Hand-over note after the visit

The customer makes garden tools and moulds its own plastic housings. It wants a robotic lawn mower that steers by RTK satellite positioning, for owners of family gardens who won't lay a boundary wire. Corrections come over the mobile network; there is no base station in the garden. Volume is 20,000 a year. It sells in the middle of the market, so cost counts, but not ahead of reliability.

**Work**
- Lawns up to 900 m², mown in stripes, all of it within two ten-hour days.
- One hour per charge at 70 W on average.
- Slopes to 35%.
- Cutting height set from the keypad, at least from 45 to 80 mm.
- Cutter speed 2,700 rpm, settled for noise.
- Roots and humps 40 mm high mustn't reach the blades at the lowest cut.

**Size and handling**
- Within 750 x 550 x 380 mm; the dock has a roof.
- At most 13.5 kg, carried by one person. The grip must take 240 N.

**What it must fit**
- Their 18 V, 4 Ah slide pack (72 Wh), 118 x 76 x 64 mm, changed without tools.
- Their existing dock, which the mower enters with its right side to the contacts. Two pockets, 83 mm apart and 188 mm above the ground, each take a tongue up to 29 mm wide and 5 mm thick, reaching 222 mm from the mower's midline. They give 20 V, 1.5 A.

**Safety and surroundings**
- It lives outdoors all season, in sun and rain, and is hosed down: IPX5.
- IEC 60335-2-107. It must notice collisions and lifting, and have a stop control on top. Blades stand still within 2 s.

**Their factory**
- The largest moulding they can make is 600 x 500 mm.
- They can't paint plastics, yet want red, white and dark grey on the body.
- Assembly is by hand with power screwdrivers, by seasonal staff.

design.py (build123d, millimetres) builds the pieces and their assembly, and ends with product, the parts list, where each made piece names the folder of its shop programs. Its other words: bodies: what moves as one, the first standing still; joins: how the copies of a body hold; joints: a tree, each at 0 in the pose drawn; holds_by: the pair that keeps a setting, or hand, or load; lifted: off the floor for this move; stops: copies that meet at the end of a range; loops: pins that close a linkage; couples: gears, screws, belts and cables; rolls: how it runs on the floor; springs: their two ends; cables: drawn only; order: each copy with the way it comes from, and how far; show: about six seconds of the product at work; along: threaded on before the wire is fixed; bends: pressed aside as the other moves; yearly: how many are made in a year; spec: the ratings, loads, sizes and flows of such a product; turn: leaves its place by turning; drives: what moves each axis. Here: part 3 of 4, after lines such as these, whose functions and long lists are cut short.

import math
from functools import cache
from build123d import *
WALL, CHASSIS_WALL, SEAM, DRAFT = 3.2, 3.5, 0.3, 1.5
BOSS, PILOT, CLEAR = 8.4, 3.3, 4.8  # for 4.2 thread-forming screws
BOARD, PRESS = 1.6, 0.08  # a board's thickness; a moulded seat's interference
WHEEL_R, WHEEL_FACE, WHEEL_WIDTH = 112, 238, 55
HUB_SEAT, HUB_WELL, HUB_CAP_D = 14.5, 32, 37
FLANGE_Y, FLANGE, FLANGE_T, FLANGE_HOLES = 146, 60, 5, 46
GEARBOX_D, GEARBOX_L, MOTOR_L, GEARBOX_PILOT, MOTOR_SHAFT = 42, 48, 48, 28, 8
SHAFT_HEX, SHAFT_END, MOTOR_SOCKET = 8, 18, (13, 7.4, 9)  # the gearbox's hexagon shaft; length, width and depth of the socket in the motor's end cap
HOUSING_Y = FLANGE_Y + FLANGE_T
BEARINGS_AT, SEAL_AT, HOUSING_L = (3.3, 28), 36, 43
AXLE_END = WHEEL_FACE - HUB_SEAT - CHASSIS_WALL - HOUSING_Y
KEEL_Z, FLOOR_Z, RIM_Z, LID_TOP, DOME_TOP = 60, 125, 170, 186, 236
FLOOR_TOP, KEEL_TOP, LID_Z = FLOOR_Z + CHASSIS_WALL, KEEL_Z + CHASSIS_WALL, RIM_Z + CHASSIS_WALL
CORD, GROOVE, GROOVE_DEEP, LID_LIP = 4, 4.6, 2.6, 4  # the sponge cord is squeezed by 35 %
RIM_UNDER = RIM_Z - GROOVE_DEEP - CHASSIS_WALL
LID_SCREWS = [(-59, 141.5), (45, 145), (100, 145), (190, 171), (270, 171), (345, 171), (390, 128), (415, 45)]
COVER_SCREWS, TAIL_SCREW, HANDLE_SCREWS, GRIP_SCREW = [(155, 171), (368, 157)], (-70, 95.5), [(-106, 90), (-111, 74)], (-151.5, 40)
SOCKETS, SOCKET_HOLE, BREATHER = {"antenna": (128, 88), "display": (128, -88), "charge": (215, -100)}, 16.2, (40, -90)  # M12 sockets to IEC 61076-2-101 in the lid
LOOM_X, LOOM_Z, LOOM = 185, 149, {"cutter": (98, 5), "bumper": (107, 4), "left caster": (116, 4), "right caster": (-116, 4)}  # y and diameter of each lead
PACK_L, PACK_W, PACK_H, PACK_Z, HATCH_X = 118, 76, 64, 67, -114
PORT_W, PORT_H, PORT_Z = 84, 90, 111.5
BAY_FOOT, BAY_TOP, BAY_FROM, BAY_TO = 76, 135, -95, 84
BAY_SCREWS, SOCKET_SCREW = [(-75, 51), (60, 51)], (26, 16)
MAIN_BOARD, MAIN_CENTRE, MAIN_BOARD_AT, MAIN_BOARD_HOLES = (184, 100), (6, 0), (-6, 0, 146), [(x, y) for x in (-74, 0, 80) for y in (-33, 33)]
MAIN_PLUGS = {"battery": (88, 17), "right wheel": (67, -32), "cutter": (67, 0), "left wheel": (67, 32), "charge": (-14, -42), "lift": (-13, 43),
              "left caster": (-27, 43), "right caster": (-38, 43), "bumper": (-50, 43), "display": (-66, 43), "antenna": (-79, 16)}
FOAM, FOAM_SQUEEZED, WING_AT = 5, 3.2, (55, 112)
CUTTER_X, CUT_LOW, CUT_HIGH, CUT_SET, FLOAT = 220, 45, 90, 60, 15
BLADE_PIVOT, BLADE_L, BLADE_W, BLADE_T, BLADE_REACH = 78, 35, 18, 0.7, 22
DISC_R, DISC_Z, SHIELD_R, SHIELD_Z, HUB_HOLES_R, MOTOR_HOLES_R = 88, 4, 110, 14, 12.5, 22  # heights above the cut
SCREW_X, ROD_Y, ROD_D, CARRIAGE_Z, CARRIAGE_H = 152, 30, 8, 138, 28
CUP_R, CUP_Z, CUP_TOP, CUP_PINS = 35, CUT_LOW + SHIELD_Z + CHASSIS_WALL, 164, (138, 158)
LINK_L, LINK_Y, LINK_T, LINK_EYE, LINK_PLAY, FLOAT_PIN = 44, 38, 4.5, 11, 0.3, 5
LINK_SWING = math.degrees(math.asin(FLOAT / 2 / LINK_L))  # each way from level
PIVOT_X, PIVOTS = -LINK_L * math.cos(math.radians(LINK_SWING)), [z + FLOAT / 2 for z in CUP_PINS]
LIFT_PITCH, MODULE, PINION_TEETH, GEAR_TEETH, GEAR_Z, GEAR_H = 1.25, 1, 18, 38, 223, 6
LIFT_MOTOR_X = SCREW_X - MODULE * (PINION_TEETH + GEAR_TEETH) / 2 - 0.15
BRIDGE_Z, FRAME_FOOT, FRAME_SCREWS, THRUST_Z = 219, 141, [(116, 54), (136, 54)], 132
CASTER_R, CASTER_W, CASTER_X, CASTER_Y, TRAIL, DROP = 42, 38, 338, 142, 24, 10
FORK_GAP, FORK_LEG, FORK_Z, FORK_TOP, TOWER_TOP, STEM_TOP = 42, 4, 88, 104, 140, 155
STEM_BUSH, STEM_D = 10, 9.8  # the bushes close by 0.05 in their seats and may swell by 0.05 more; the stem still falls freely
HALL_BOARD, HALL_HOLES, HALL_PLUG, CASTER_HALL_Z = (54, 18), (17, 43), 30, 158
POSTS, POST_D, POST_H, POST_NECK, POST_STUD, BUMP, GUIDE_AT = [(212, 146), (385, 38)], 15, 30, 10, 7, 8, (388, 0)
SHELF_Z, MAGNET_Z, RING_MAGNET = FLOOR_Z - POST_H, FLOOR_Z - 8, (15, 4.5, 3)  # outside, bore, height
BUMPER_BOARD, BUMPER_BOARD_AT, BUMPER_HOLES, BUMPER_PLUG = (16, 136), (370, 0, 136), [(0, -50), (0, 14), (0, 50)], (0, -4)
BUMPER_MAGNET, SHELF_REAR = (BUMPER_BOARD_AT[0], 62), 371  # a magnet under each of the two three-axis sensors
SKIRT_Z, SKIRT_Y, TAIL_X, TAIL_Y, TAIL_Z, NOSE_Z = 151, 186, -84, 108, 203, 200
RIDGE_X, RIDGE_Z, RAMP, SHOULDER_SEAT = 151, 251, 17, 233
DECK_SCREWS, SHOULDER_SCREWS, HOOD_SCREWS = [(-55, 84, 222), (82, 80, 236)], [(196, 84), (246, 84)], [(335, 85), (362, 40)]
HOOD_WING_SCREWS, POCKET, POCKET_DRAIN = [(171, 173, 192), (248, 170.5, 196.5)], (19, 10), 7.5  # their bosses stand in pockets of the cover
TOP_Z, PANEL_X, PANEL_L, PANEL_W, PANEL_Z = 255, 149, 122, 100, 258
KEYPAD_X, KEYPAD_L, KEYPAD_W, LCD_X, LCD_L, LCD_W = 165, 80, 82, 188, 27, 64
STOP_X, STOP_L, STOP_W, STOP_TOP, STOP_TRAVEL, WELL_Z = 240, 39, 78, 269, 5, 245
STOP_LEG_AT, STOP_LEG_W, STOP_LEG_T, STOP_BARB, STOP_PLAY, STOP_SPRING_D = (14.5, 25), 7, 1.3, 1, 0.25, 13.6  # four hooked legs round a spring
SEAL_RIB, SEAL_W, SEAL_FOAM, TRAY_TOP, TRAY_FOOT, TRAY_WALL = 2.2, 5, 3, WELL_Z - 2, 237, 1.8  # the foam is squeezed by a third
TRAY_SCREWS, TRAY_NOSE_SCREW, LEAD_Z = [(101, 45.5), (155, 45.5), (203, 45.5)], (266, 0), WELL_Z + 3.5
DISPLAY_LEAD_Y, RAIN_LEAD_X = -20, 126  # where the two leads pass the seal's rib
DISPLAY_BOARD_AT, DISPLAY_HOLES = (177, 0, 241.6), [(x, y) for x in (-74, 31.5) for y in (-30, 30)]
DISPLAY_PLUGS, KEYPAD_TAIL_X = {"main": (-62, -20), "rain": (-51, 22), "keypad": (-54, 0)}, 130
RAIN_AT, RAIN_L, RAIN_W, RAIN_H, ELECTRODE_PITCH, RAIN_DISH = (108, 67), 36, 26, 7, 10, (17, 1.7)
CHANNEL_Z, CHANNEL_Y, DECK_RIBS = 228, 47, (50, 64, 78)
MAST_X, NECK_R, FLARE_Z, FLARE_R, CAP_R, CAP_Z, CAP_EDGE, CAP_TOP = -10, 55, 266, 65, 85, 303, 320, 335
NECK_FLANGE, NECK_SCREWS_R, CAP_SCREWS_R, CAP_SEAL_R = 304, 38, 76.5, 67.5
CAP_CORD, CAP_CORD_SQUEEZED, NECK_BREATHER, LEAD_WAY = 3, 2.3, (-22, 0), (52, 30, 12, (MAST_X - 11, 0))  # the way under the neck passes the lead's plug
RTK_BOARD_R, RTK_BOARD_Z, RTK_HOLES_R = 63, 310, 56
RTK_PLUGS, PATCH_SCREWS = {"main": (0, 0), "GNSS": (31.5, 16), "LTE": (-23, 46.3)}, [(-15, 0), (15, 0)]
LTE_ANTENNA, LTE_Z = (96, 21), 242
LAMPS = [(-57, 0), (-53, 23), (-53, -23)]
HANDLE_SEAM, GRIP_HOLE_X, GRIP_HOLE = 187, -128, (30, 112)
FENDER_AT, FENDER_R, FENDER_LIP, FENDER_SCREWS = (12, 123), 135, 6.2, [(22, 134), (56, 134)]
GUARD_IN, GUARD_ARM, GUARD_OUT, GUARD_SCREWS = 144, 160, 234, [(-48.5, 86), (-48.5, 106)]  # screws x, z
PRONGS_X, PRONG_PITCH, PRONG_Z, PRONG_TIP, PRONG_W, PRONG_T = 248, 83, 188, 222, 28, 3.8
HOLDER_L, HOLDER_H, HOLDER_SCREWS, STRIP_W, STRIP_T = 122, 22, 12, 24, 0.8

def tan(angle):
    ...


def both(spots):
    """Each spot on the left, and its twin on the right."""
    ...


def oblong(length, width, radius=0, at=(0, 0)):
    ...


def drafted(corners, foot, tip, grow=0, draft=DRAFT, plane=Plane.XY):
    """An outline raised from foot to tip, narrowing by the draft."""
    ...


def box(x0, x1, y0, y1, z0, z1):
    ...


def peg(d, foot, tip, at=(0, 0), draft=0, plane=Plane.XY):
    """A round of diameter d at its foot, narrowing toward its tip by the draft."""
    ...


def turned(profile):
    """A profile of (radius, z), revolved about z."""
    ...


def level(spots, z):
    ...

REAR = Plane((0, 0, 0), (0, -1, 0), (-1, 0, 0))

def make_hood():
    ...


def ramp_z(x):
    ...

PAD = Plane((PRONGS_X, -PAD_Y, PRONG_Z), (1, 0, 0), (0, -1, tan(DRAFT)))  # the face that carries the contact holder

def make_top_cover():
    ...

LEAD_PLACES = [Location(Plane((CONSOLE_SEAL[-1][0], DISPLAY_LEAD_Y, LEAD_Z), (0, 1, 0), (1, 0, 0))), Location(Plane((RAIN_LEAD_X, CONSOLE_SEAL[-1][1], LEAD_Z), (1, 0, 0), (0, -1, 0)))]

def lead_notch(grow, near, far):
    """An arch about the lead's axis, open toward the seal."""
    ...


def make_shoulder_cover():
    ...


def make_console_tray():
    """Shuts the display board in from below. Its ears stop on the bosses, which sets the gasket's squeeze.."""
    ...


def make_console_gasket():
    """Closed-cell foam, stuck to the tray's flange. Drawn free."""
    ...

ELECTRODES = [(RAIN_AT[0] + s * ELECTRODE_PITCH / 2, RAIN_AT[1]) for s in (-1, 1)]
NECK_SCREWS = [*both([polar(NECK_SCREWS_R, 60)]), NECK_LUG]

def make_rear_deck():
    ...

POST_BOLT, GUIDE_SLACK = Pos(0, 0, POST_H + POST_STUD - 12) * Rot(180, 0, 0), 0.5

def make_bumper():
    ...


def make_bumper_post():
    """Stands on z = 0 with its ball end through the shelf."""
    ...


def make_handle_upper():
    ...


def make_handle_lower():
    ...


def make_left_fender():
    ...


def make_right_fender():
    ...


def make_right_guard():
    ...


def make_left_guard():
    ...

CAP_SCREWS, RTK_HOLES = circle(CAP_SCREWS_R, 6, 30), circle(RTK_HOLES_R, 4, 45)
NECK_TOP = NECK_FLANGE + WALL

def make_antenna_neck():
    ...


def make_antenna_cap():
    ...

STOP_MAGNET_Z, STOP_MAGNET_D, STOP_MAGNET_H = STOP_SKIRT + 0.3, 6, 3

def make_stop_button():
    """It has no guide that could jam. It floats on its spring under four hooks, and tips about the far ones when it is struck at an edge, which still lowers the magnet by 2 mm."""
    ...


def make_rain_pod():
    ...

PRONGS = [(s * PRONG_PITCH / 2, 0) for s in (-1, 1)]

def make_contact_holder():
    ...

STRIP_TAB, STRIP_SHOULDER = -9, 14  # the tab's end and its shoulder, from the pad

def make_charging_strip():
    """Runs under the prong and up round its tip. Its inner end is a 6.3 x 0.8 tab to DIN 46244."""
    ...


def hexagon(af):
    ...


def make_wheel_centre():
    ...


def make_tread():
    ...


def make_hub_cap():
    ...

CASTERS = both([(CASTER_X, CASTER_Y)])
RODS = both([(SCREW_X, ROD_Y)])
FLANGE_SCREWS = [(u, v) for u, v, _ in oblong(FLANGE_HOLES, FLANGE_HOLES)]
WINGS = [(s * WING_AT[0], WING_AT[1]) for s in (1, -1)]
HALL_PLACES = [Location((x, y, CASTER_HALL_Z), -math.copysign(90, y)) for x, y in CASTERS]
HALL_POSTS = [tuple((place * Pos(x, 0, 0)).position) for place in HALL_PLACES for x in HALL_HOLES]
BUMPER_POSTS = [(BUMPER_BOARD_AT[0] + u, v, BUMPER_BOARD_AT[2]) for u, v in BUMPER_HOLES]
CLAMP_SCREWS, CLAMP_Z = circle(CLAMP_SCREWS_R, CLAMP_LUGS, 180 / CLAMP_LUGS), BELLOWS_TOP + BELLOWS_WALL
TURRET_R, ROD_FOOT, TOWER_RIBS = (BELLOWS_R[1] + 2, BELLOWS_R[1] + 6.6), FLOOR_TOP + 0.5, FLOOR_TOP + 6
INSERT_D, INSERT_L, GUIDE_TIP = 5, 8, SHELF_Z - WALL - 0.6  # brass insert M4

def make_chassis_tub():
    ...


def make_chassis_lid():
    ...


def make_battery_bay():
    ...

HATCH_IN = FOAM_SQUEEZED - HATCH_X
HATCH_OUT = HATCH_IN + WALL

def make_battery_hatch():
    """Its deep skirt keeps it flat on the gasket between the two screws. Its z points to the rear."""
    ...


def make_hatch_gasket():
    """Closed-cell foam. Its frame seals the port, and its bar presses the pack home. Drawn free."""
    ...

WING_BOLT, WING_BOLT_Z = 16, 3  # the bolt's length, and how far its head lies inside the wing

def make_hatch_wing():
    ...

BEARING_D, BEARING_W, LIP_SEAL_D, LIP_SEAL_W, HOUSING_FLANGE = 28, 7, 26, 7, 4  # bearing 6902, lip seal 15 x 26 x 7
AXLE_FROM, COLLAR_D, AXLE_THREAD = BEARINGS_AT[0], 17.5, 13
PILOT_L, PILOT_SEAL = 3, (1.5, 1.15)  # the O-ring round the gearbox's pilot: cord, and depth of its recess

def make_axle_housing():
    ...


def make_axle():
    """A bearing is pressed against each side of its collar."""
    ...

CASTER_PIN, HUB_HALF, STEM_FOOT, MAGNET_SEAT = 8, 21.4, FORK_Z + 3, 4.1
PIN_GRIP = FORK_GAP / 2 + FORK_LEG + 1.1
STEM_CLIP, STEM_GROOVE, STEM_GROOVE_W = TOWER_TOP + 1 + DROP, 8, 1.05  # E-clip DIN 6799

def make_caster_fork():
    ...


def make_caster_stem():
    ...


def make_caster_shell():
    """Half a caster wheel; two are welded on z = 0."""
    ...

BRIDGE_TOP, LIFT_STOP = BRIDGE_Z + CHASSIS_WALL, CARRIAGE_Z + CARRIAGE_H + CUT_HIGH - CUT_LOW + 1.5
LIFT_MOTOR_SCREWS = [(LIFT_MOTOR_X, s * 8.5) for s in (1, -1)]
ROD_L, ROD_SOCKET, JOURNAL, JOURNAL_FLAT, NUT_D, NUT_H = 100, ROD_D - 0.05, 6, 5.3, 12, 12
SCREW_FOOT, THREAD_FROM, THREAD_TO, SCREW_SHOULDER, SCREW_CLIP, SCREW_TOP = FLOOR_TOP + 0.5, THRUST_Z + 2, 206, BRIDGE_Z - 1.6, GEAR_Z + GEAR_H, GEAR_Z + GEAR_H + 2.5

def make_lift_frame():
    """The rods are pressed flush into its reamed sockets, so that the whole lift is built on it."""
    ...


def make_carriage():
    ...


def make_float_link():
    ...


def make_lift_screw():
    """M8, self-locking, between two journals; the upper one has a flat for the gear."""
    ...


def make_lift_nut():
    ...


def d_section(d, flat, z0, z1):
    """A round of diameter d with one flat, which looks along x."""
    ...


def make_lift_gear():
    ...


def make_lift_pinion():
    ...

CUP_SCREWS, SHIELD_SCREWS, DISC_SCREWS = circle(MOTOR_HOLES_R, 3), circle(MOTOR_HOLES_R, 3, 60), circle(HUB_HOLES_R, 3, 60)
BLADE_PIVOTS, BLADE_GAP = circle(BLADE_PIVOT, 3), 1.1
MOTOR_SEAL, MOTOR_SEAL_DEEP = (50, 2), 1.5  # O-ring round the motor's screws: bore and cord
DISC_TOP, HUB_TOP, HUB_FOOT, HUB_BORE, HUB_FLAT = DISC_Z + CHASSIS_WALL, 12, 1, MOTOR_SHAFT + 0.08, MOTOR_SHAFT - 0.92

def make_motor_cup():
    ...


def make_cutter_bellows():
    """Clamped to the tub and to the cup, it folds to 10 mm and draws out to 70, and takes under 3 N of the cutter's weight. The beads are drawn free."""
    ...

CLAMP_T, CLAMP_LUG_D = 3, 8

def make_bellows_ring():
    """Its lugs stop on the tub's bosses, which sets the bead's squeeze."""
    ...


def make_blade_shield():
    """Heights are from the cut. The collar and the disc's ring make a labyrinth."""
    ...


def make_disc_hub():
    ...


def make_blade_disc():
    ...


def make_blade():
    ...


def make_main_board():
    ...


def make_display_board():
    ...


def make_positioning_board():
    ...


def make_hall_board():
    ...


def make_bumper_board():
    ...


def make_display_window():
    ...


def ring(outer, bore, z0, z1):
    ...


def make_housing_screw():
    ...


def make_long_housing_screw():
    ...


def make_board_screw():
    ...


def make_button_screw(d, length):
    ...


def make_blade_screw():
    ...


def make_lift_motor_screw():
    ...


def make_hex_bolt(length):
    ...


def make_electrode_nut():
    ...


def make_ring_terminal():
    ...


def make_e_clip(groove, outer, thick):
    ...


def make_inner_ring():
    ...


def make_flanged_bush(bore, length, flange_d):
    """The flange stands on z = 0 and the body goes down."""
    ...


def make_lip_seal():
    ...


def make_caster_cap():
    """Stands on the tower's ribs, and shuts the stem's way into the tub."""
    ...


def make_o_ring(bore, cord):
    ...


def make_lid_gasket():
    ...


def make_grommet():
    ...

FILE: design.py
def make_breather():
    return turned([(0, -6), (5.8, -6), (6.8, -CHASSIS_WALL), (6, -CHASSIS_WALL), (6, 0), (8.5, 0), (8.5, 4), (7.5, 5), (0, 5)])


def make_wheel_gearbox():
    with BuildPart() as gearbox:
        add([drafted(oblong(FLANGE, FLANGE, 7), 0, -FLANGE_T, draft=0), peg(GEARBOX_D, 0, -FLANGE_T - GEARBOX_L), peg(GEARBOX_PILOT - 0.04, 0, PILOT_L)])
        add([peg(10.04, PILOT_L, -14), peg(GEARBOX_PILOT - 4, PILOT_L, 1), *[peg(CLEAR, 1, -FLANGE_T, at) for at in FLANGE_SCREWS]], mode=Mode.SUBTRACT)
    return gearbox.part


def make_wheel_motor():
    """The keyed socket is sunk in the end cap, so the drive passes the tub's bore and is plugged from above."""
    z, (length, width, depth) = -FLANGE_T - GEARBOX_L, MOTOR_SOCKET
    end = z - MOTOR_L
    with BuildPart() as motor:
        add(turned([(0, z), (20.8, z), (20.8, end + 10), (20, end + 10), (20, end + 1), (19, end), (0, end)]))
        add([box(-length / 2, length / 2, 20 - depth, 21, end + 5 - width / 2, end + 5 + width / 2), box(-1.5, 1.5, 20 - depth, 21, end + 5, end + 6 + width / 2)], mode=Mode.SUBTRACT)
    return motor.part


def make_gearbox_shaft():
    return peg(10, -14, 2) + (drafted(hexagon(SHAFT_HEX), 2, SHAFT_END, draft=0) & turned([(0, 2), (5, 2), (5, SHAFT_END - 1.4), (3.6, SHAFT_END), (0, SHAFT_END)]))


def make_blade_motor():
    with BuildPart() as motor:
        add(turned([(0, -2), (11, -2), (11, 0), (28.5, 0), (28.5, 10), (28, 10), (28, 48), (28.5, 48), (28.5, 56), (26.5, 58), (0, 58)]))
        add([peg(10.04, -3, 40), *[peg(4, 0, 8, at) for at in CUP_SCREWS + SHIELD_SCREWS]], mode=Mode.SUBTRACT)
    return motor.part


MOTOR_FACE = SHIELD_Z + 2 * CHASSIS_WALL  # above the cut


def make_blade_motor_shaft():
    shoulder, end = HUB_TOP - MOTOR_FACE, HUB_FOOT + 0.5 - MOTOR_FACE
    return (peg(10, 40, shoulder) + d_section(MOTOR_SHAFT, MOTOR_SHAFT - 1, shoulder, end)) - peg(4, end, end + 11)


def make_lift_motor():
    return turned([(0, 2.5), (3.5, 2.5), (3.5, 0), (12.5, 0), (12.5, -21), (12.2, -21), (12.2, -52), (11, -52), (11, -60), (0, -60)]) - [peg(4.04, 3, -8), *[peg(3, 0, -5, (0, y)) for _, y in LIFT_MOTOR_SCREWS]]


def make_lift_motor_shaft():
    return peg(4, -8, GEAR_Z - BRIDGE_Z) + d_section(4, 3.5, GEAR_Z - BRIDGE_Z, GEAR_Z + GEAR_H - BRIDGE_Z)


def make_guide_rod():
    r = ROD_D / 2
    return turned([(0, 0), (r - 0.8, 0), (r, 0.8), (r, ROD_L - 0.8), (r - 0.8, ROD_L), (0, ROD_L)])


def make_clevis_pin(d, grip, groove):
    """Grooved for an E-clip; its head and its groove lie the grip each way from z = 0."""
    r, head = d / 2, 0.75 * d
    return turned([(0, grip + 2), (head, grip + 2), (head, grip), (r, grip), (r, -grip), (groove / 2, -grip), (groove / 2, -grip - 0.75), (r, -grip - 0.75), (r, -grip - 2.5), (r - 0.5, -grip - 3), (0, -grip - 3)])


BLADES_Y = (-15, -5, 5, 15)  # the pack's contacts: plus, thermistor, data, minus


def make_battery_pack():
    with BuildPart() as pack:
        add(drafted(oblong(PACK_W, PACK_H, 7, (0, PACK_H / 2)), 0, -PACK_L, draft=0, plane=REAR))
        add([box(PACK_L - 13, PACK_L, y - 0.4, y + 0.4, 46, 56) for y in BLADES_Y], mode=Mode.SUBTRACT)
        add(box(4, 16, -22, 22, PACK_H - 7, PACK_H), mode=Mode.SUBTRACT)  # finger grip
    return pack.part


def make_battery_socket():
    foot, hole = BAY_FOOT - PACK_Z, SOCKET_SCREW[0] - HATCH_X - PACK_L
    with BuildPart() as socket:
        add([box(0, 14, -22, 22, foot, 59), box(0, hole + 6, -22, 22, foot, foot + CHASSIS_WALL), *[box(-12, 0, y - 0.4, y + 0.4, 47, 55) for y in BLADES_Y]])
        add([peg(CLEAR, foot, foot + 4, at) for at in both([(hole, SOCKET_SCREW[1])])], mode=Mode.SUBTRACT)
    return socket.part


def make_keypad():
    with BuildPart() as keypad:
        add(drafted(oblong(KEYPAD_L, KEYPAD_W, 4.5), 0, 0.8, draft=0))
        add(drafted(oblong(LCD_L + 4.4, LCD_W + 4.4, 2.2, (LCD_X - KEYPAD_X, 0)), 0, 1, draft=0), mode=Mode.SUBTRACT)
        with Locations((-19, 0)):
            with GridLocations(16, 16.5, 2, 4):
                add(peg(10, 0.8, 1.3, draft=60))
    return keypad.part


def make_lcd():
    return box(-LCD_L / 2 - 2, LCD_L / 2 + 2, -LCD_W / 2 - 1, LCD_W / 2 + 1, 0, PANEL_Z - WALL - 0.5 - DISPLAY_BOARD_AT[2] - BOARD)


def make_gnss_antenna():
    """Two stacked patches on the shielded can of their filters and amplifier."""
    return turned([(0, 0), (28, 0), (28, 10), (22, 10), (22, 15), (0, 15)]) - [peg(3, 0, 5.5, at) for at in PATCH_SCREWS]


def make_lte_antenna():
    """A film, stuck to the inside of the neck's rear wall."""
    (length, height), inside = LTE_ANTENNA, lambda z: NECK_R - WALL - (FLARE_Z - z) * tan(1)
    section = [(inside(z) - t, 0, z) for z, t in ((LTE_Z, 0.3), (LTE_Z, 0), (LTE_Z + height, 0), (LTE_Z + height, 0.3))]
    arc = math.degrees(length / inside(LTE_Z))
    return Solid.revolve(Face(Wire.make_polygon(section)).rotate(Axis.Z, 180 - arc / 2), arc, Axis.Z)


def make_lead_grommet():
    half = SEAL_RIB / 2 + 0.1
    return (lead_notch(0, -half, half) + lead_notch(1, half, half + 1) + lead_notch(1, -half - 1, -half)) - peg(4, -3, 3)


SOCKET_FACE, SOCKET_TAIL, PLUG_REACH, PLUG_BEND, PLUG_ARM = 10, 13, 8.5, 26, 29


def make_lid_socket():
    """Its flange and seal lie under the lid, on z = 0."""
    return turned([(0, -SOCKET_TAIL), (3.5, -SOCKET_TAIL), (3.5, -9), (8, -9), (8, -3), (10, -3), (10, 0), (8, 0), (8, SOCKET_FACE), (6, SOCKET_FACE), (6, 1), (4.2, 1), (4.2, SOCKET_FACE - 0.5), (0, SOCKET_FACE - 0.5)])


def make_socket_nut():
    return drafted(hexagon(19), 0, 3, draft=0) - peg(16, 0, 3)


def make_lead_plug():
    """Angled; its lead leaves along x."""
    with BuildPart() as plug:
        add(turned([(4.35, 0), (6, 0), (6, PLUG_REACH), (10, PLUG_REACH), (10, 14), (9.5, 14), (9.5, PLUG_BEND + 7), (7, PLUG_BEND + 9.5), (0, PLUG_BEND + 9.5), (0, PLUG_REACH + 0.5), (4.35, PLUG_REACH + 0.5)]))
        add(peg(17.4, 0, PLUG_ARM, (0, PLUG_BEND), plane=Plane.YZ))
    return plug.part


# ---- Places

RAISED = CUT_SET - CUT_LOW
CUT, CARRIAGE = Pos(CUTTER_X, 0, CUT_SET), Pos(CUTTER_X, 0, RAISED)
MAST, UP = Pos(MAST_X, 0, 0), Rot(180, 0, 0)  # UP turns a screw to enter from below
OUTWARD = [((1, 0, 0), (0, -1, 0)), ((-1, 0, 0), (0, 1, 0))]  # right, left
DRIVES = [Location(Plane((0, way[1] * HOUSING_Y, WHEEL_R), x, way)) for x, way in OUTWARD]
SOCKET_PLACES = {name: Pos(*at, LID_TOP - CHASSIS_WALL) for name, at in SOCKETS.items()}
PLUG_PLACES = {name: place * Pos(0, 0, SOCKET_FACE - PLUG_REACH) * Rot(0, 0, 180) for name, place in SOCKET_PLACES.items()}
WHEELS = [place * Pos(0, 0, WHEEL_FACE - HOUSING_Y) for place in DRIVES]
SWIVELS = [Pos(x, y, 0) for x, y in CASTERS]
CASTER_AXLES = [place * Pos(-TRAIL, 0, CASTER_R) * Rot(90, 0, 0) for place in SWIVELS]
BACK, HOLDER = Location(REAR), Location(PAD)
MAIN, DISPLAY, PACK = Pos(*MAIN_BOARD_AT), Pos(*DISPLAY_BOARD_AT), Pos(HATCH_X, 0, PACK_Z)
BLADES = [CUT * Rot(0, 0, 120 * k) * Pos(BLADE_PIVOT, 0, 0) for k in range(3)]
LINKS = [CARRIAGE * Pos(PIVOT_X, 0, z) * Rot(0, LINK_SWING, 0) for z in PIVOTS]  # lower, upper
FLOAT_PINS = [CARRIAGE * Pos(x, 0, z) * Rot(90, 0, 0) for x, heights in ((PIVOT_X, PIVOTS), (0, CUP_PINS)) for z in heights]
FLOAT_GRIP = LINK_Y + LINK_T + 0.25
LIFT_MOTOR, LIFT_SCREW, STOP = Pos(LIFT_MOTOR_X, 0, BRIDGE_Z), Pos(SCREW_X, 0, 0), Pos(STOP_X, 0, 0)
STOP_SPRING = (STOP_SPRING_D, 0.9, STOP_TOP - 2 - WELL_Z - WALL)  # spring: outside, wire, fitted length


def down(spots, z=None):
    return [Pos(x, y, rest[0] if z is None else z) for x, y, *rest in spots]


def up(spots, z=None):
    return [place * UP for place in down(spots, z)]


def make_stop_spring():
    outer, wire, fitted = STOP_SPRING
    with BuildPart() as spring:
        add(ring(outer, outer - 2 * wire, 0, fitted))
    return spring.part


if __name__ == "__main__":
    screw, long_screw, board_screw = make_housing_screw(), make_long_housing_screw(), make_board_screw()
    m4x8, m4x10, insert = make_button_screw(4, 8), make_button_screw(4, 10), ring(INSERT_D, 4, -INSERT_L, 0)
    wheel_centre, tread, hub_cap, housing, axle = make_wheel_centre(), make_tread(), make_hub_cap(), make_axle_housing(), make_axle()
    gearbox, wheel_motor, gearbox_shaft = make_wheel_gearbox(), make_wheel_motor(), make_gearbox_shaft()
    fork, stem, shell, blade, strip, wing = make_caster_fork(), make_caster_stem(), make_caster_shell(), make_blade(), make_charging_strip(), make_hatch_wing()
    caster_bush, rod_bush, screw_bush = make_flanged_bush(STEM_BUSH, 10, 18), make_flanged_bush(ROD_D, 7.5, 15), make_flanged_bush(JOURNAL, 4, 12)
    lid_socket, lead_plug = make_lid_socket(), make_lead_plug()
    hall_board, post, link, wings = make_hall_board(), make_bumper_post(), make_float_link(), [BACK * Pos(u, v, HATCH_OUT) * Rot(0, 0, 90) for u, v in WINGS]

    assembly = Compound(children=[
        Location() * make_chassis_tub(),  # Chassis tub-1
        Location() * make_chassis_lid(),  # Chassis lid-1
        Pos(0, 0, RIM_Z - GROOVE_DEEP / 2) * make_lid_gasket(),  # Lid gasket-1
        *[place * screw for place in down(both(LID_SCREWS), LID_Z)],  # Lid screw
        SOCKET_PLACES["antenna"] * lid_socket,  # Antenna socket-1
        SOCKET_PLACES["display"] * lid_socket,  # Display socket-1
        SOCKET_PLACES["charge"] * lid_socket,  # Charge socket-1
        *[place * make_socket_nut() for place in down(SOCKETS.values(), LID_TOP)],  # Socket nut
        PLUG_PLACES["antenna"] * lead_plug,  # Antenna plug-1
        PLUG_PLACES["display"] * lead_plug,  # Display plug-1
        PLUG_PLACES["charge"] * lead_plug,  # Charge plug-1
        *[place * make_breather() for place in (Pos(*BREATHER, LID_TOP), MAST * Pos(*NECK_BREATHER, CHANNEL_Z) * UP)],  # Breather
        Location() * make_top_cover(),  # Top cover-1
        *[place * long_screw for place in up(both([*COVER_SCREWS, TAIL_SCREW]), RIM_UNDER)],  # Cover screw
        Location() * make_hood(),  # Hood-1
        *[Pos(0, 0, -WALL) * place * screw for place in up(both([*level(HOOD_SCREWS, NOSE_Z), *HOOD_WING_SCREWS]))],  # Hood screw
        Location() * make_shoulder_cover(),  # Shoulder cover-1
        *[place * screw for place in up(both(SHOULDER_SCREWS), SHOULDER_SEAT - WALL)],  # Shoulder screw
        Location() * make_rear_deck(),  # Rear deck-1
        *[Pos(0, 0, -WALL) * place * screw for place in up(both(DECK_SCREWS))],  # Deck screw
        Location() * make_handle_upper(),  # Handle upper-1
        Location() * make_handle_lower(),  # Handle lower-1
        *[place * board_screw for place in up(both([GRIP_SCREW]), HANDLE_SEAM - 7)],  # Grip screw
        *[place * long_screw for place in up(both(HANDLE_SCREWS), RIM_UNDER)],  # Handle screw
        Location() * make_left_fender(),  # Left fender-1
        Location() * make_right_fender(),  # Right fender-1

        *[Pos(x, y, ramp_z(x) + 4.5) * screw for x, y in both(FENDER_SCREWS)],  # Fender screw
        Location() * make_right_guard(),  # Right guard-1
        Location() * make_left_guard(),  # Left guard-1
        *[Pos(x, s * GUARD_ARM, z) * Rot(-s * 90, 0, 0) * screw for s in (-1, 1) for x, z in GUARD_SCREWS],  # Guard screw
        # Antenna
        MAST * make_antenna_neck(),  # Antenna neck-1
        *[MAST * place * screw for place in up(NECK_SCREWS, CHANNEL_Z - WALL)],  # Neck screw
        MAST * make_antenna_cap(),  # Antenna cap-1
        MAST * Pos(0, 0, NECK_TOP + CAP_CORD / 2) * make_o_ring(2 * CAP_SEAL_R - CAP_CORD, CAP_CORD),  # Cap O-ring-1
        MAST * Pos(0, 0, CHANNEL_Z + CHASSIS_WALL) * make_grommet(),  # Neck grommet-1
        MAST * make_lte_antenna(),  # LTE antenna-1
        *[MAST * place * board_screw for place in up(CAP_SCREWS, NECK_FLANGE)],  # Cap screw
        *[MAST * place * peg(3, 0, 14.5) for place in down(LAMPS, RTK_BOARD_Z + BOARD + 2)],  # Light pipe
        MAST * Pos(0, 0, RTK_BOARD_Z) * make_positioning_board(),  # Positioning board-1
        MAST * Pos(0, 0, RTK_BOARD_Z + BOARD) * make_gnss_antenna(),  # GNSS antenna-1
        *[MAST * place * make_button_screw(3, 6) for place in up(PATCH_SCREWS, RTK_BOARD_Z)],  # Antenna screw
        *[MAST * place * board_screw for place in up(RTK_HOLES, RTK_BOARD_Z)],  # Positioning board screw
        # Controls
        Pos(KEYPAD_X, 0, PANEL_Z - 0.5) * make_keypad(),  # Keypad-1
        Pos(LCD_X, 0, PANEL_Z - 0.5) * make_display_window(),  # Display window-1
        DISPLAY * make_display_board(),  # Display board-1
        Pos(LCD_X, 0, DISPLAY_BOARD_AT[2] + BOARD) * make_lcd(),  # LCD-1
        *[DISPLAY * place * board_screw for place in up(DISPLAY_HOLES, 0)],  # Display board screw
        STOP * make_stop_button(),  # Stop button-1
        STOP * Pos(0, 0, WELL_Z + WALL) * make_stop_spring(),  # Stop spring-1
        STOP * Pos(0, 0, STOP_MAGNET_Z) * peg(STOP_MAGNET_D, 0, STOP_MAGNET_H),  # Stop magnet-1
        Location() * make_console_tray(),  # Console tray-1
        Pos(0, 0, TRAY_TOP) * make_console_gasket(),  # Console gasket-1
        *[place * make_lead_grommet() for place in LEAD_PLACES],  # Console grommet
        *[place * board_screw for place in up([*both(TRAY_SCREWS), TRAY_NOSE_SCREW], TRAY_TOP - TRAY_WALL)],  # Tray screw
        Pos(*RAIN_AT, TOP_Z) * make_rain_pod(),  # Rain pod-1
        *[place * make_button_screw(3, 16) for place in down(ELECTRODES, TOP_Z + RAIN_H - RAIN_DISH[1])],  # Rain electrode
        *[place * make_ring_terminal() for place in down(ELECTRODES, TOP_Z - WALL - 0.8)],  # Rain terminal
        *[place * make_electrode_nut() for place in up(ELECTRODES, TOP_Z - WALL - 0.8)],  # Electrode nut
        # Charging contacts and battery
        HOLDER * make_contact_holder(),  # Contact holder-1
        *[HOLDER * place * strip for place in down(PRONGS, 0)],  # Charging strip
        *[HOLDER * Pos(s * HOLDER_SCREWS, 0, -WALL) * UP * board_screw for s in (1, -1)],  # Holder screw
        PACK * make_battery_pack(),  # Battery pack-1
        PACK * Pos(PACK_L, 0, 0) * make_battery_socket(),  # Battery socket-1
        *[place * screw for place in down(both([SOCKET_SCREW]), BAY_FOOT + CHASSIS_WALL)],  # Socket screw
        Location() * make_battery_bay(),  # Battery bay-1
        *[place * screw for place in down(both(BAY_SCREWS), BAY_FOOT + CHASSIS_WALL)],  # Bay screw
        BACK * make_battery_hatch(),  # Battery hatch-1
        BACK * Pos(0, PORT_Z, HATCH_IN - FOAM) * make_hatch_gasket(),  # Hatch gasket-1
        *[place * wing for place in wings],  # Hatch wing
        *[place * Pos(0, 0, WING_BOLT_Z) * make_hex_bolt(WING_BOLT) for place in wings],  # Wing bolt
        *[BACK * place * insert for place in down(WINGS, -HATCH_X)],  # Hatch insert
        MAIN * make_main_board(),  # Main board-1
        *[MAIN * place * board_screw for place in down(MAIN_BOARD_HOLES, BOARD)],  # Main board screw
        *[place * hall_board for place in HALL_PLACES],  # Hall board
        *[Pos(0, 0, BOARD) * place * board_screw for place in down(HALL_POSTS)],  # Hall board screw
        Pos(*BUMPER_BOARD_AT) * make_bumper_board(),  # Bumper board-1
        *[Pos(0, 0, BOARD) * place * board_screw for place in down(BUMPER_POSTS)],  # Bumper board screw
        # Wheel drives
        *[place * gearbox for place in DRIVES],  # Wheel gearbox
        *[place * wheel_motor for place in DRIVES],  # Wheel motor
        *[place * gearbox_shaft for place in DRIVES],  # Gearbox shaft
        *[place * Pos(0, 0, -FLANGE_T - 0.5) * make_o_ring(GEARBOX_D, 2) for place in DRIVES],  # Gearbox O-ring
        *[place * Pos(0, 0, PILOT_SEAL[1] / 2) * make_o_ring(GEARBOX_PILOT, PILOT_SEAL[0]) for place in DRIVES],  # Pilot O-ring
        *[place * housing for place in DRIVES],  # Axle housing
        *[drive * place * long_screw for drive in DRIVES for place in down(FLANGE_SCREWS, HOUSING_FLANGE)],  # Drive screw
        *[place * axle for place in DRIVES],  # Axle
        *[place * Pos(0, 0, z) * ring(BEARING_D, 19.6, 0, BEARING_W) for place in DRIVES for z in BEARINGS_AT],  # Bearing outer ring
        *[place * Pos(0, 0, z) * make_inner_ring() for place in DRIVES for z in BEARINGS_AT],  # Bearing inner ring
        *[place * Pos(0, 0, SEAL_AT) * make_lip_seal() for place in DRIVES],  # Axle seal
        *[place * wheel_centre for place in WHEELS],  # Wheel centre
        *[place * tread for place in WHEELS],  # Tread
        *[place * Pos(0, 0, -HUB_SEAT) * ring(18, 6.4, 0, 1.6) for place in WHEELS],  # Wheel washer
        *[place * Pos(0, 0, 1.6 - HUB_SEAT) * make_button_screw(6, 16) for place in WHEELS],  # Wheel screw, thread lock
        *[place * hub_cap for place in WHEELS],  # Hub cap
        # Casters
        *[place * fork for place in SWIVELS],  # Caster fork
        *[place * stem for place in SWIVELS],  # Caster stem
        *[place * Pos(0, 0, STEM_TOP - 2) * peg(4, 0, 2) for place in SWIVELS],  # Caster magnet
        *[place * Pos(0, 0, STEM_CLIP) * Rot(0, 0, 180) * make_e_clip(STEM_GROOVE, 16, 1) for place in SWIVELS],  # Stem clip
        *[place * make_caster_cap() for place in SWIVELS],  # Caster cap
        *[place * caster_bush for place in [*down(CASTERS, TOWER_TOP), *up(CASTERS, FORK_TOP + 1)]],  # Caster bush
        *[place * side * shell for place in CASTER_AXLES for side in (Location(), UP)],  # Caster shell
        *[place * make_clevis_pin(CASTER_PIN, PIN_GRIP, 6) for place in CASTER_AXLES],  # Caster pin
        *[place * Pos(0, 0, -PIN_GRIP - 0.72) * Rot(0, 0, 90) * make_e_clip(6, 12, 0.7) for place in CASTER_AXLES],  # Pin clip
        # Bumper
        Location() * make_bumper(),  # Bumper-1
        *[place * post for place in down(both(POSTS), SHELF_Z)],  # Bumper post
        *[place * POST_BOLT * make_hex_bolt(12) for place in down(both(POSTS), SHELF_Z)],  # Post bolt
        *[place * insert for place in up(both(POSTS), FLOOR_Z)],  # Post insert
        Pos(*GUIDE_AT, GUIDE_TIP - 1.5) * ring(30, 5.3, 0, 1.5),  # Guide washer-1
        Pos(*GUIDE_AT, GUIDE_TIP - 1.5) * UP * screw,  # Guide screw-1
        *[place * ring(*RING_MAGNET[:2], 0, RING_MAGNET[2]) for place in down(both([BUMPER_MAGNET]), MAGNET_Z)],  # Bumper magnet
        *[place * screw for place in down(both([BUMPER_MAGNET]), MAGNET_Z + RING_MAGNET[2])],  # Magnet screw
        # Cutter lift
        Location() * make_lift_frame(),  # Lift frame-1
        *[place * screw for place in down(both(FRAME_SCREWS), FRAME_FOOT + CHASSIS_WALL)],  # Frame screw
        *[place * make_guide_rod() for place in down(RODS, ROD_FOOT)],  # Guide rod
        LIFT_MOTOR * make_lift_motor(),  # Lift motor-1
        LIFT_MOTOR * make_lift_motor_shaft(),  # Lift motor shaft-1
        *[place * make_lift_motor_screw() for place in down(LIFT_MOTOR_SCREWS, BRIDGE_TOP)],  # Lift motor screw
        Pos(LIFT_MOTOR_X, 0, GEAR_Z) * make_lift_pinion(),  # Lift pinion-1
        Pos(SCREW_X, 0, GEAR_Z) * make_lift_gear(),  # Lift gear-1
        LIFT_SCREW * make_lift_screw(),  # Lift screw-1
        Pos(SCREW_X, 0, SCREW_CLIP + 0.02) * make_e_clip(4, 9, 0.7),  # Gear clip-1
        *[LIFT_SCREW * place * screw_bush for place in (Pos(0, 0, THRUST_Z), Pos(0, 0, BRIDGE_Z) * UP)],  # Screw bush
        Pos(SCREW_X, 0, THREAD_FROM - 1) * ring(12, JOURNAL + 0.05, 0, 1),  # Thrust washer-1
        Pos(SCREW_X, 0, CARRIAGE_Z + RAISED) * make_lift_nut(),  # Lift nut-1
        CARRIAGE * make_carriage(),  # Carriage-1
        *[place * rod_bush for place in [*down(RODS, CARRIAGE_Z + CARRIAGE_H + RAISED), *up(RODS, CARRIAGE_Z + RAISED)]],  # Carriage bush
        *[place * link for place in LINKS],  # Float link
        *[place * make_clevis_pin(FLOAT_PIN, FLOAT_GRIP, 4) for place in FLOAT_PINS],  # Float pin
        *[place * Pos(0, 0, -FLOAT_GRIP - 0.72) * Rot(0, 0, 180) * make_e_clip(4, 9, 0.7) for place in FLOAT_PINS],  # Float clip
        # Cutter
        Pos(CUTTER_X, 0, 0) * make_cutter_bellows(),  # Cutter bellows-1
        Pos(CUTTER_X, 0, 0) * make_bellows_ring(),  # Bellows ring-1
        *[Pos(CUTTER_X, 0, 0) * place * board_screw for place in down(CLAMP_SCREWS, CLAMP_Z + CLAMP_T)],  # Ring screw
        CARRIAGE * make_motor_cup(),  # Motor cup-1
        CUT * Pos(0, 0, MOTOR_FACE - MOTOR_SEAL_DEEP / 2) * make_o_ring(*MOTOR_SEAL),  # Motor O-ring-1
        CUT * Pos(0, 0, MOTOR_FACE) * make_blade_motor(),  # Blade motor-1
        CUT * Pos(0, 0, MOTOR_FACE) * make_blade_motor_shaft(),  # Blade motor shaft-1
        *[CUT * place * m4x10 for place in up(CUP_SCREWS, SHIELD_Z + CHASSIS_WALL)],  # Blade motor screw, thread lock
        CUT * make_blade_shield(),  # Blade shield-1
        *[CUT * place * make_button_screw(4, 12) for place in up(SHIELD_SCREWS, SHIELD_Z)],  # Shield screw, thread lock
        CUT * make_disc_hub(),  # Disc hub-1
        CUT * Pos(0, 0, HUB_FOOT - 1) * ring(12, 4.3, 0, 1),  # Hub washer-1
        CUT * Pos(0, 0, HUB_FOOT - 1) * UP * m4x10,  # Hub screw, thread lock-1
        CUT * make_blade_disc(),  # Blade disc-1
        *[CUT * place * m4x8 for place in up(DISC_SCREWS, DISC_Z)],  # Disc screw, thread lock
        *[place * Pos(0, 0, BLADE_GAP) * UP * insert for place in BLADES],  # Blade insert
        *[place * blade for place in BLADES],  # Blade
        *[place * UP * make_blade_screw() for place in BLADES],  # Blade screw, thread lock
    ])


# ---- The product

RED, WHITE, DARK, BLACK = "#cf1f2a plastic", "white plastic", "#3a3a3c plastic", "#232325 plastic"
X, Y, Z, MX, MY, MZ = [1, 0, 0], [0, 1, 0], [0, 0, 1], [-1, 0, 0], [0, -1, 0], [0, 0, -1]
SIDES = [("right", 1, MY, Y), ("left", 2, Y, MY)]  # name, copy, outward, inward
CASTER_SIDES = [("left", 1), ("right", 2)]
WHEEL_GEARMOTOR = "brushless planetary gear motor 42 mm, 18 V, 30 W, 100:1, 40 rpm, 4.5 N m, 8 mm hexagon shaft, with Hall encoder and keyed 8-way socket"
BLADE_MOTOR = "brushless motor 57 mm, 18 V, 55 W, 2700 rpm, 0.2 N m, with Hall encoder"
LIFT_GEARMOTOR = "gear motor 25 mm, 18 V, 3 W, 300 rpm, 0.08 N m, with Hall encoder and suppression capacitors"
BEARING = "sealed deep groove ball bearing 6902-2RS, 15 x 28 x 7"
WHEEL_SCREW, BLADE_SCREW = "Wheel screw, thread lock", "Blade screw, thread lock"
LEADS = {"Antenna": "8 pins, {}, 30 V, 2 A", "Display": "12 pins, {}, 30 V, 1.5 A", "Charge": "4 pins, {}, 250 V, 4 A"}  # no plug fits another's socket
MOTOR_SCREW, SHIELD_SCREW, HUB_SCREW, DISC_SCREW = "Blade motor screw, thread lock", "Shield screw, thread lock", "Hub screw, thread lock", "Disc screw, thread lock"


def made(name, material, finish, **more):
    return {name: {"folder": name.lower().replace(" ", "_"), "material": material, "finish": finish, **more}}


def bought(name, what, material, finish, grams, **more):
    return {name: {"bought": what, "material": material, "finish": finish, "grams": grams, **more}}


def standard(what, *names):
    return {name: {"bought": what, **({} if what[:4] in ("INSE", "ORIN", "MAGN") else {"material": "stainless steel 304", "finish": "stainless steel"})} for name in names}


def thread(d, start, end, male=False):
    return {"male": male, "d": d, "pitch": {3: 0.5, 4: 0.7, 6: 1, 8: 1.25, 12: 1, 16: 1.5}[d], "from": list(start), "to": list(end)}


def copies(name, last, first=1):
    return [f"{name}-{k}" for k in range(first, last + 1)]


def put(names, way=None, travel=30):
    return {"put": [names] if isinstance(names, str) else names, **({"from": way, "travel": travel} if way else {})}


def group(name, steps, way, travel):
    return [{"group": name, "steps": steps}, put("@" + name, way, travel)]


def drive_steps(side, k, out, inward):
    near, far = [[f"Bearing outer ring-{n}", f"Bearing inner ring-{n}"] for n in (2 * k - 1, 2 * k)]
    axle = [put(f"Axle-{k}"), put(near, inward), put(far, out, 50)]
    gearmotor = [put([f"Wheel gearbox-{k}", f"Wheel motor-{k}", f"Gearbox shaft-{k}"]), put(f"Pilot O-ring-{k}", out), put(f"Gearbox O-ring-{k}", inward, 110)]
    drive = [put(f"Axle housing-{k}"), *group(f"{side} axle", axle, inward, 80), put(f"Axle seal-{k}", out, 45), *group(f"{side} gear motor", gearmotor, inward, 30)]
    return [*group(f"{side} drive", drive, out, 140), put(copies("Drive screw", 4 * k, 4 * k - 3), out)]


def caster_steps(side, k):
    wheel = [put(f"Caster shell-{2 * k - 1}"), put(f"Caster shell-{2 * k}", Y)]
    caster = [put(f"Caster stem-{k}"), put(f"Caster fork-{k}", MZ), put(f"Caster magnet-{k}", Z, 10), *group(f"{side} caster wheel", wheel, MZ, 70), put(f"Caster pin-{k}", MY, 65), put(f"Pin clip-{k}", MZ, 15)]
    return [*group(f"{side} caster", caster, MZ, 100), {"put": [f"Stem clip-{k}"], "path": [[14, 0, 0], [0, 0, 30]]}, put(f"Caster cap-{k}", Z)]


def wheel_steps(side, k, out, _):
    wheel = [put(f"Wheel centre-{k}"), put(f"Tread-{k}", out, 70)]
    return [*group(f"{side} wheel", wheel, out, 60), put(f"Wheel washer-{k}", out), put(f"{WHEEL_SCREW}-{k}", out, 40), put(f"Hub cap-{k}", out, 20)]


def plug(name, height=8, way=MZ):
    u, v = MAIN_PLUGS[name]
    return (MAIN_BOARD_AT[0] + u, v, MAIN_BOARD_AT[2] + BOARD + height), way


def cable(d, colour, *points):
    return {"d": d, "finish": f"{colour} rubber", "through": [p if isinstance(p[0], str) else ["frame", list(p[0]), list(p[1])] for p in points]}


def comb(name):
    return (LOOM_X, LOOM[name][0], LOOM_Z), MX


def hall_plug(k):
    return tuple((HALL_PLACES[k] * Pos(HALL_PLUG, 0, BOARD + 4)).position)


def display_plug(name, height=5):
    return DISPLAY_BOARD_AT[0] + DISPLAY_PLUGS[name][0], DISPLAY_PLUGS[name][1], DISPLAY_BOARD_AT[2] + BOARD + height


def rtk_plug(name, z, way=MZ):
    return (MAST_X + RTK_PLUGS[name][0], RTK_PLUGS[name][1], RTK_BOARD_Z + z), way


def tail(name):
    return tuple((SOCKET_PLACES[name] * Pos(0, 0, -SOCKET_TAIL)).position), MZ


def arm(name):
    return tuple((PLUG_PLACES[name] * Pos(PLUG_ARM, 0, PLUG_BEND)).position), X


TABS = [tuple((HOLDER * Pos(x, -(PRONG_T + STRIP_T) / 2, STRIP_TAB)).position) for x, _ in PRONGS]
CHARGE_FORK, RAIN_FORK = (PRONGS_X, -138, 202), (RAIN_LEAD_X, 58, 247)  # where a lead's two cores leave its sheath
LOOP_Z, MOTOR_SOCKET_Y = LID_TOP + 2.6, FLANGE_Y - GEARBOX_L - MOTOR_L + 5
PUSHED_OUT = [round(v, 3) for v in PAD.z_dir]

product = {
    "name": "RTK robotic lawn mower",
    "yearly": 20000,
    "pieces": {
        **made("Chassis tub", "ABS", BLACK), **made("Chassis lid", "ABS", BLACK), **made("Battery bay", "ABS", BLACK), **made("Console tray", "ABS", BLACK), **made("Console gasket", "foam", "black foam"),
        **made("Top cover", "ASA", DARK), **made("Shoulder cover", "ASA", DARK), **made("Hood", "ASA", WHITE), **made("Rear deck", "ASA", RED),
        **made("Bumper post", "rubber CR", "black rubber"), **made("Bumper", "PP", RED),  # UV-stabilised, toughened
        **made("Handle upper", "PP-GF30", DARK), **made("Handle lower", "PP-GF30", DARK),
        **made("Left fender", "PP", DARK), **made("Right fender", "PP", DARK), **made("Left guard", "PP", DARK), **made("Right guard", "PP", DARK),
        **made("Antenna neck", "ASA", DARK), **made("Antenna cap", "ASA", WHITE), **made("Stop button", "ASA", RED), **made("Rain pod", "ASA", DARK),
        **made("Stop spring", "stainless steel 304", "stainless steel"), **made("Display window", "PC", "clear"),
        **made("Contact holder", "ASA", RED), **made("Charging strip", "brass C260", "nickel"),
        **made("Battery hatch", "ASA", DARK), **made("Hatch gasket", "foam", "black foam"), **made("Hatch wing", "PA6-GF30", DARK),
        **made("Wheel centre", "PP-GF30", BLACK), **made("Tread", "TPE", RED), **made("Hub cap", "PP", BLACK), **made("Axle housing", "aluminium A380", "black paint"),
        **made("Axle", "stainless steel 303", "stainless steel", threads=[thread(6, (0, 0, AXLE_END), (0, 0, AXLE_END - AXLE_THREAD))]),
        **made("Caster fork", "PA6-GF30", BLACK), **made("Caster stem", "stainless steel 304", "stainless steel"), **made("Caster shell", "PP", BLACK),
        **made("Lift frame", "PA6-GF30", BLACK), **made("Carriage", "PA6-GF30", "grey plastic"), **made("Lift gear", "acetal (POM)", WHITE), **made("Lift pinion", "acetal (POM)", WHITE),
        **made("Lift screw", "stainless steel 303", "stainless steel", threads=[thread(8, (0, 0, THREAD_FROM), (0, 0, THREAD_TO), True)]),
        **made("Lift nut", "brass C360", "brass", threads=[thread(8, (0, 0, -2), (0, 0, NUT_H))]),
        **made("Float link", "PA6-GF30", "grey plastic"), **made("Cutter bellows", "rubber EPDM", "black rubber", flexible=True), **made("Bellows ring", "PA6-GF30", BLACK),
        **made("Motor cup", "PP-GF30", BLACK), **made("Blade shield", "PP-GF30", BLACK), **made("Blade disc", "PA6-GF30", BLACK),
        **made("Disc hub", "aluminium A380", "aluminium"), **made("Blade", "stainless steel 420", "stainless steel"),
        **{name: piece for board in ("Main board", "Display board", "Positioning board", "Hall board", "Bumper board") for name, piece in made(board, "FR4", "green").items()},
        **bought("Wheel gearbox", WHEEL_GEARMOTOR, "steel and aluminium", "steel", 400), **bought("Wheel motor", WHEEL_GEARMOTOR, "zinc steel", "zinc steel", 300), **bought("Gearbox shaft", WHEEL_GEARMOTOR, "steel C45", "steel", 14),
        **bought("Blade motor", BLADE_MOTOR, "aluminium and steel", "aluminium", 560, threads=[thread(4, (*at, 0), (*at, 8)) for at in CUP_SCREWS + SHIELD_SCREWS]),
        **bought("Blade motor shaft", BLADE_MOTOR, "stainless steel 420", "steel", 32, threads=[thread(4, (0, 0, HUB_FOOT + 0.5 - MOTOR_FACE), (0, 0, HUB_FOOT + 11.5 - MOTOR_FACE))]),
        **bought("Lift motor", LIFT_GEARMOTOR, "zinc steel", "zinc steel", 95, threads=[thread(3, (0, y, 0), (0, y, -5)) for _, y in LIFT_MOTOR_SCREWS]), **bought("Lift motor shaft", LIFT_GEARMOTOR, "steel C45", "steel", 2),
        **bought("Battery pack", "lithium-ion slide battery pack 18 V 4 Ah 72 Wh, 5S2P 18650, with protection and thermistor", "PC-ABS", BLACK, 690),
        **bought("Battery socket", "slide pack terminal block, 4 blades, 20 A", "PA6-GF30 V0", BLACK, 40),
        **bought("GNSS antenna", "active GNSS patch antenna, L1 and L2, SAW filters, 28 dB amplifier, 3.3 V 20 mA, U.FL lead, 56 mm", "ceramic", "white", 90, threads=[thread(3, (*at, 0), (*at, 5.5)) for at in PATCH_SCREWS]),
        **bought("LTE antenna", "self-adhesive film antenna, 698 to 960 and 1710 to 2690 MHz, 96 x 21, U.FL lead", "PET", BLACK, 2),
        **bought("LCD", "graphic LCD 128 x 64 with backlight frame, SPI, 3.3 V", "glass", "light grey", 22),
        **bought("Keypad", "membrane keypad, 8 dome keys, self-adhesive, 8-way film tail at 1 mm pitch", "PET", BLACK, 6),
        **bought("Light pipe", "light pipe 3 x 14.5", "PC", "grey plastic", 0.1),
        **bought("Lid gasket", "spliced sponge cord 4 mm, closed-cell EPDM foam", "foam", "black foam", 10),
        **{name: piece for lead, kind in LEADS.items() for name, piece in {
            **bought(f"{lead} socket", "circular connector M12 A, " + kind.format("panel, rear mount, sealed"), "brass, nickel plated", "nickel", 20, threads=[thread(16, (0, 0, 0), (0, 0, SOCKET_FACE), True), thread(12, (0, 0, 1), (0, 0, SOCKET_FACE))]),
            **bought(f"{lead} plug", "circular cable plug M12 A, " + kind.format("angled, IP67"), "pa66", BLACK, 23, threads=[thread(12, (0, 0, 0), (0, 0, PLUG_REACH), True)])}.items()},
        **bought("Socket nut", "panel nut M16 x 1.5", "brass, nickel plated", "nickel", 2.8, threads=[thread(16, (0, 0, 0), (0, 0, 3))]),
        **bought("Console grommet", "slide-in sealing grommet for a 4 mm cable, 2.4 mm wall", "rubber EPDM", "black rubber", 0.3),
        **bought("Neck grommet", "sealing grommet for a 4 mm cable, 14 mm hole, 3.5 mm panel", "rubber EPDM", "black rubber", 1.4),
        **bought("Breather", "snap-in membrane vent 12 mm, IP67", "TPE", "grey rubber", 2),
        **bought("Caster cap", "push-on end cap 18 x 21, EPDM", "rubber EPDM", "black rubber", 2.4),
        **bought("Bearing outer ring", BEARING, "bearing steel 100Cr6", "steel", 10), **bought("Bearing inner ring", BEARING, "bearing steel 100Cr6", "steel", 6),
        **bought("Axle seal", "rotary shaft seal 15 x 26 x 7, type A, nbr", "rubber NBR", "black rubber", 5),
        **bought("Caster bush", "flanged plain bush 10 x 12 x 10, flange 18, plastic", "filled pa6 with solid lubricant", "dark grey plastic", 0.7),
        **bought("Carriage bush", "flanged plain bush 8 x 10 x 7.5, flange 15, plastic", "filled pa6 with solid lubricant", "dark grey plastic", 0.5),
        **bought("Screw bush", "flanged plain bush 6 x 8 x 4, flange 12, plastic", "filled pa6 with solid lubricant", "dark grey plastic", 0.2),
        **bought("Guide rod", "ground guide rod 8 h6 x 100, chamfered, hardened stainless", "stainless steel 420", "stainless steel", 39),
        **bought("Caster pin", "grooved clevis pin 8 x 55, stainless", "stainless steel 304", "stainless steel", 24),
        **bought("Float pin", "grooved clevis pin 5 x 88, stainless", "stainless steel 304", "stainless steel", 14),
        **bought(BLADE_SCREW, "mower blade shoulder screw M4 x 8, shoulder 5 x 1.1", "stainless steel 304", "stainless steel", 2, threads=[thread(4, (0, 0, -BLADE_GAP), (0, 0, -8), True)]),
        **bought("Wheel washer", "large washer ISO 7093 M6 x 18", "stainless steel 304", "stainless steel", 2.8),
        **bought("Hub washer", "large washer ISO 7093 M4 x 12", "stainless steel 304", "stainless steel", 0.8),
        **bought("Guide washer", "mudguard washer 5.3 x 30 x 1.5", "stainless steel 304", "stainless steel", 8),
        **bought("Thrust washer", "shim ring 6 x 12 x 1, steel, DIN 988", "spring steel", "steel", 0.7),
        **bought("Bumper magnet", "ring magnet 15 x 4.5 x 3, neodymium, nickel-plated", "neodymium", "nickel", 3.6),
        **bought("Rain terminal", "ring terminal M3, 0.5 mm2", "tinned brass", "tin", 0.3),
        **standard("TAPPING 4.2x13", "Lid screw", "Hood screw", "Shoulder screw", "Deck screw", "Fender screw", "Guard screw", "Neck screw", "Socket screw", "Bay screw", "Frame screw", "Guide screw", "Magnet screw"),
        **standard("TAPPING 4.2x22", "Cover screw", "Handle screw", "Drive screw"),
        **standard("TAPPING 2.9x9.5", "Grip screw", "Cap screw", "Positioning board screw", "Display board screw", "Tray screw", "Holder screw", "Main board screw", "Hall board screw", "Bumper board screw", "Ring screw"),
        **standard("ISO4017 M4x12", "Post bolt"), **standard("ISO7380 M4x10", MOTOR_SCREW, HUB_SCREW), **standard("ISO7380 M4x12", SHIELD_SCREW), **standard("ISO7380 M4x8", DISC_SCREW), **standard("ISO7380 M6x16", WHEEL_SCREW),
        **standard("ISO7380 M3x16", "Rain electrode"), **standard("ISO10511 M3", "Electrode nut"), **standard("ISO10642 M3x8", "Lift motor screw"), **standard("ISO7380 M3x6", "Antenna screw"), **standard("ISO4017 M4x16", "Wing bolt"),
        **standard("INSERT M4x8", "Hatch insert", "Post insert", "Blade insert"),
        **standard("DIN6799 8", "Stem clip"), **standard("DIN6799 6", "Pin clip"), **standard("DIN6799 4", "Gear clip", "Float clip"),
        **standard("ORING 42x2", "Gearbox O-ring"), **standard("ORING 28x1.5", "Pilot O-ring"), **standard("ORING 50x2", "Motor O-ring"), **standard("ORING 132x3", "Cap O-ring"),
        **standard("MAGNET 6x3", "Stop magnet"), **standard("MAGNET 4x2", "Caster magnet"),
    },
    "bodies": {
        "frame": ["Chassis tub-1"],
        **{f"{side} wheel": [*[f"{name}-{k}" for name in ("Gearbox shaft", "Axle", "Wheel centre", "Tread", "Wheel washer", WHEEL_SCREW, "Hub cap")],
                             *copies("Bearing inner ring", 2 * k, 2 * k - 1)] for side, k, *_ in SIDES},
        **{f"{side} caster": [f"{name}-{k}" for name in ("Caster fork", "Caster stem", "Caster magnet", "Stem clip", "Caster pin", "Pin clip")] for side, k in CASTER_SIDES},
        **{f"{side} caster wheel": copies("Caster shell", 2 * k, 2 * k - 1) for side, k in CASTER_SIDES},
        "carriage": ["Carriage-1", "Lift nut-1", *copies("Carriage bush", 4), *copies("Float pin", 2), *copies("Float clip", 2)],
        "lower link": ["Float link-1", "Float pin-3", "Float clip-3"],
        "upper link": ["Float link-2", "Float pin-4", "Float clip-4"],
        "lift screw": ["Lift screw-1", "Lift gear-1", "Gear clip-1"],
        "lift pinion": ["Lift motor shaft-1", "Lift pinion-1"],
        "cutter": ["Motor cup-1", "Cutter bellows-1", "Motor O-ring-1", "Blade motor-1", "Blade shield-1", *copies(MOTOR_SCREW, 3), *copies(SHIELD_SCREW, 3)],
        "disc": ["Blade motor shaft-1", "Disc hub-1", "Hub washer-1", f"{HUB_SCREW}-1", "Blade disc-1", *copies(DISC_SCREW, 3), *copies("Blade insert", 3), *copies(BLADE_SCREW, 3)],
        **{f"blade {k}": [f"Blade-{k}"] for k in (1, 2, 3)},
        "bumper": ["Bumper-1", *copies("Bumper magnet", 2), *copies("Magnet screw", 2)],
        "stop button": ["Stop button-1", "Stop magnet-1"],
    },
    "joins": [
        *[[name, "Chassis tub-1", "press"] for name in [*copies("Hatch insert", 2), *copies("Post insert", 4), *copies("Caster bush", 4), *copies("Caster cap", 2), "Screw bush-1"]],
        *[[name, "Carriage-1", "press"] for name in [*copies("Carriage bush", 4), "Lift nut-1"]],
        *[[name, "Blade disc-1", "press"] for name in copies("Blade insert", 3)],
        *[[name, "Antenna cap-1", "glue"] for name in copies("Light pipe", 3)],
        *[[f"Bearing {ring_}-{n}", f"{seat}-{(n + 1) // 2}", "press"] for n in (1, 2, 3, 4) for ring_, seat in (("outer ring", "Axle housing"), ("inner ring", "Axle"))],
        *[[f"{a}-{k}", f"{b}-{k}", how] for k in (1, 2) for a, b, how in (("Axle seal", "Axle housing", "press"), ("Tread", "Wheel centre", "overmould"), ("Hub cap", "Wheel centre", "snap"),
                                                                         ("Caster fork", "Caster stem", "overmould"), ("Caster magnet", "Caster stem", "glue"), ("Hatch wing", "Wing bolt", "overmould"))],
        *[[f"Caster shell-{k}", f"Caster shell-{k + 1}", "weld"] for k in (1, 3)],
        *[["Contact holder-1", name, "overmould"] for name in copies("Charging strip", 2)], *[[f"Bumper post-{k}", f"Post bolt-{k}", "overmould"] for k in (1, 2, 3, 4)],
        *[[name, "Lift frame-1", "press"] for name in ["Screw bush-2", *copies("Guide rod", 2)]], ["Lift pinion-1", "Lift motor shaft-1", "press"],
        ["Stop magnet-1", "Stop button-1", "glue"], ["Stop button-1", "Shoulder cover-1", "snap"], ["Console gasket-1", "Console tray-1", "glue"], ["LTE antenna-1", "Antenna neck-1", "glue"],
        ["Keypad-1", "Shoulder cover-1", "glue"], ["Display window-1", "Shoulder cover-1", "glue"], ["Hatch gasket-1", "Battery hatch-1", "glue"],
        ["LCD-1", "Display board-1", "solder"],
    ],
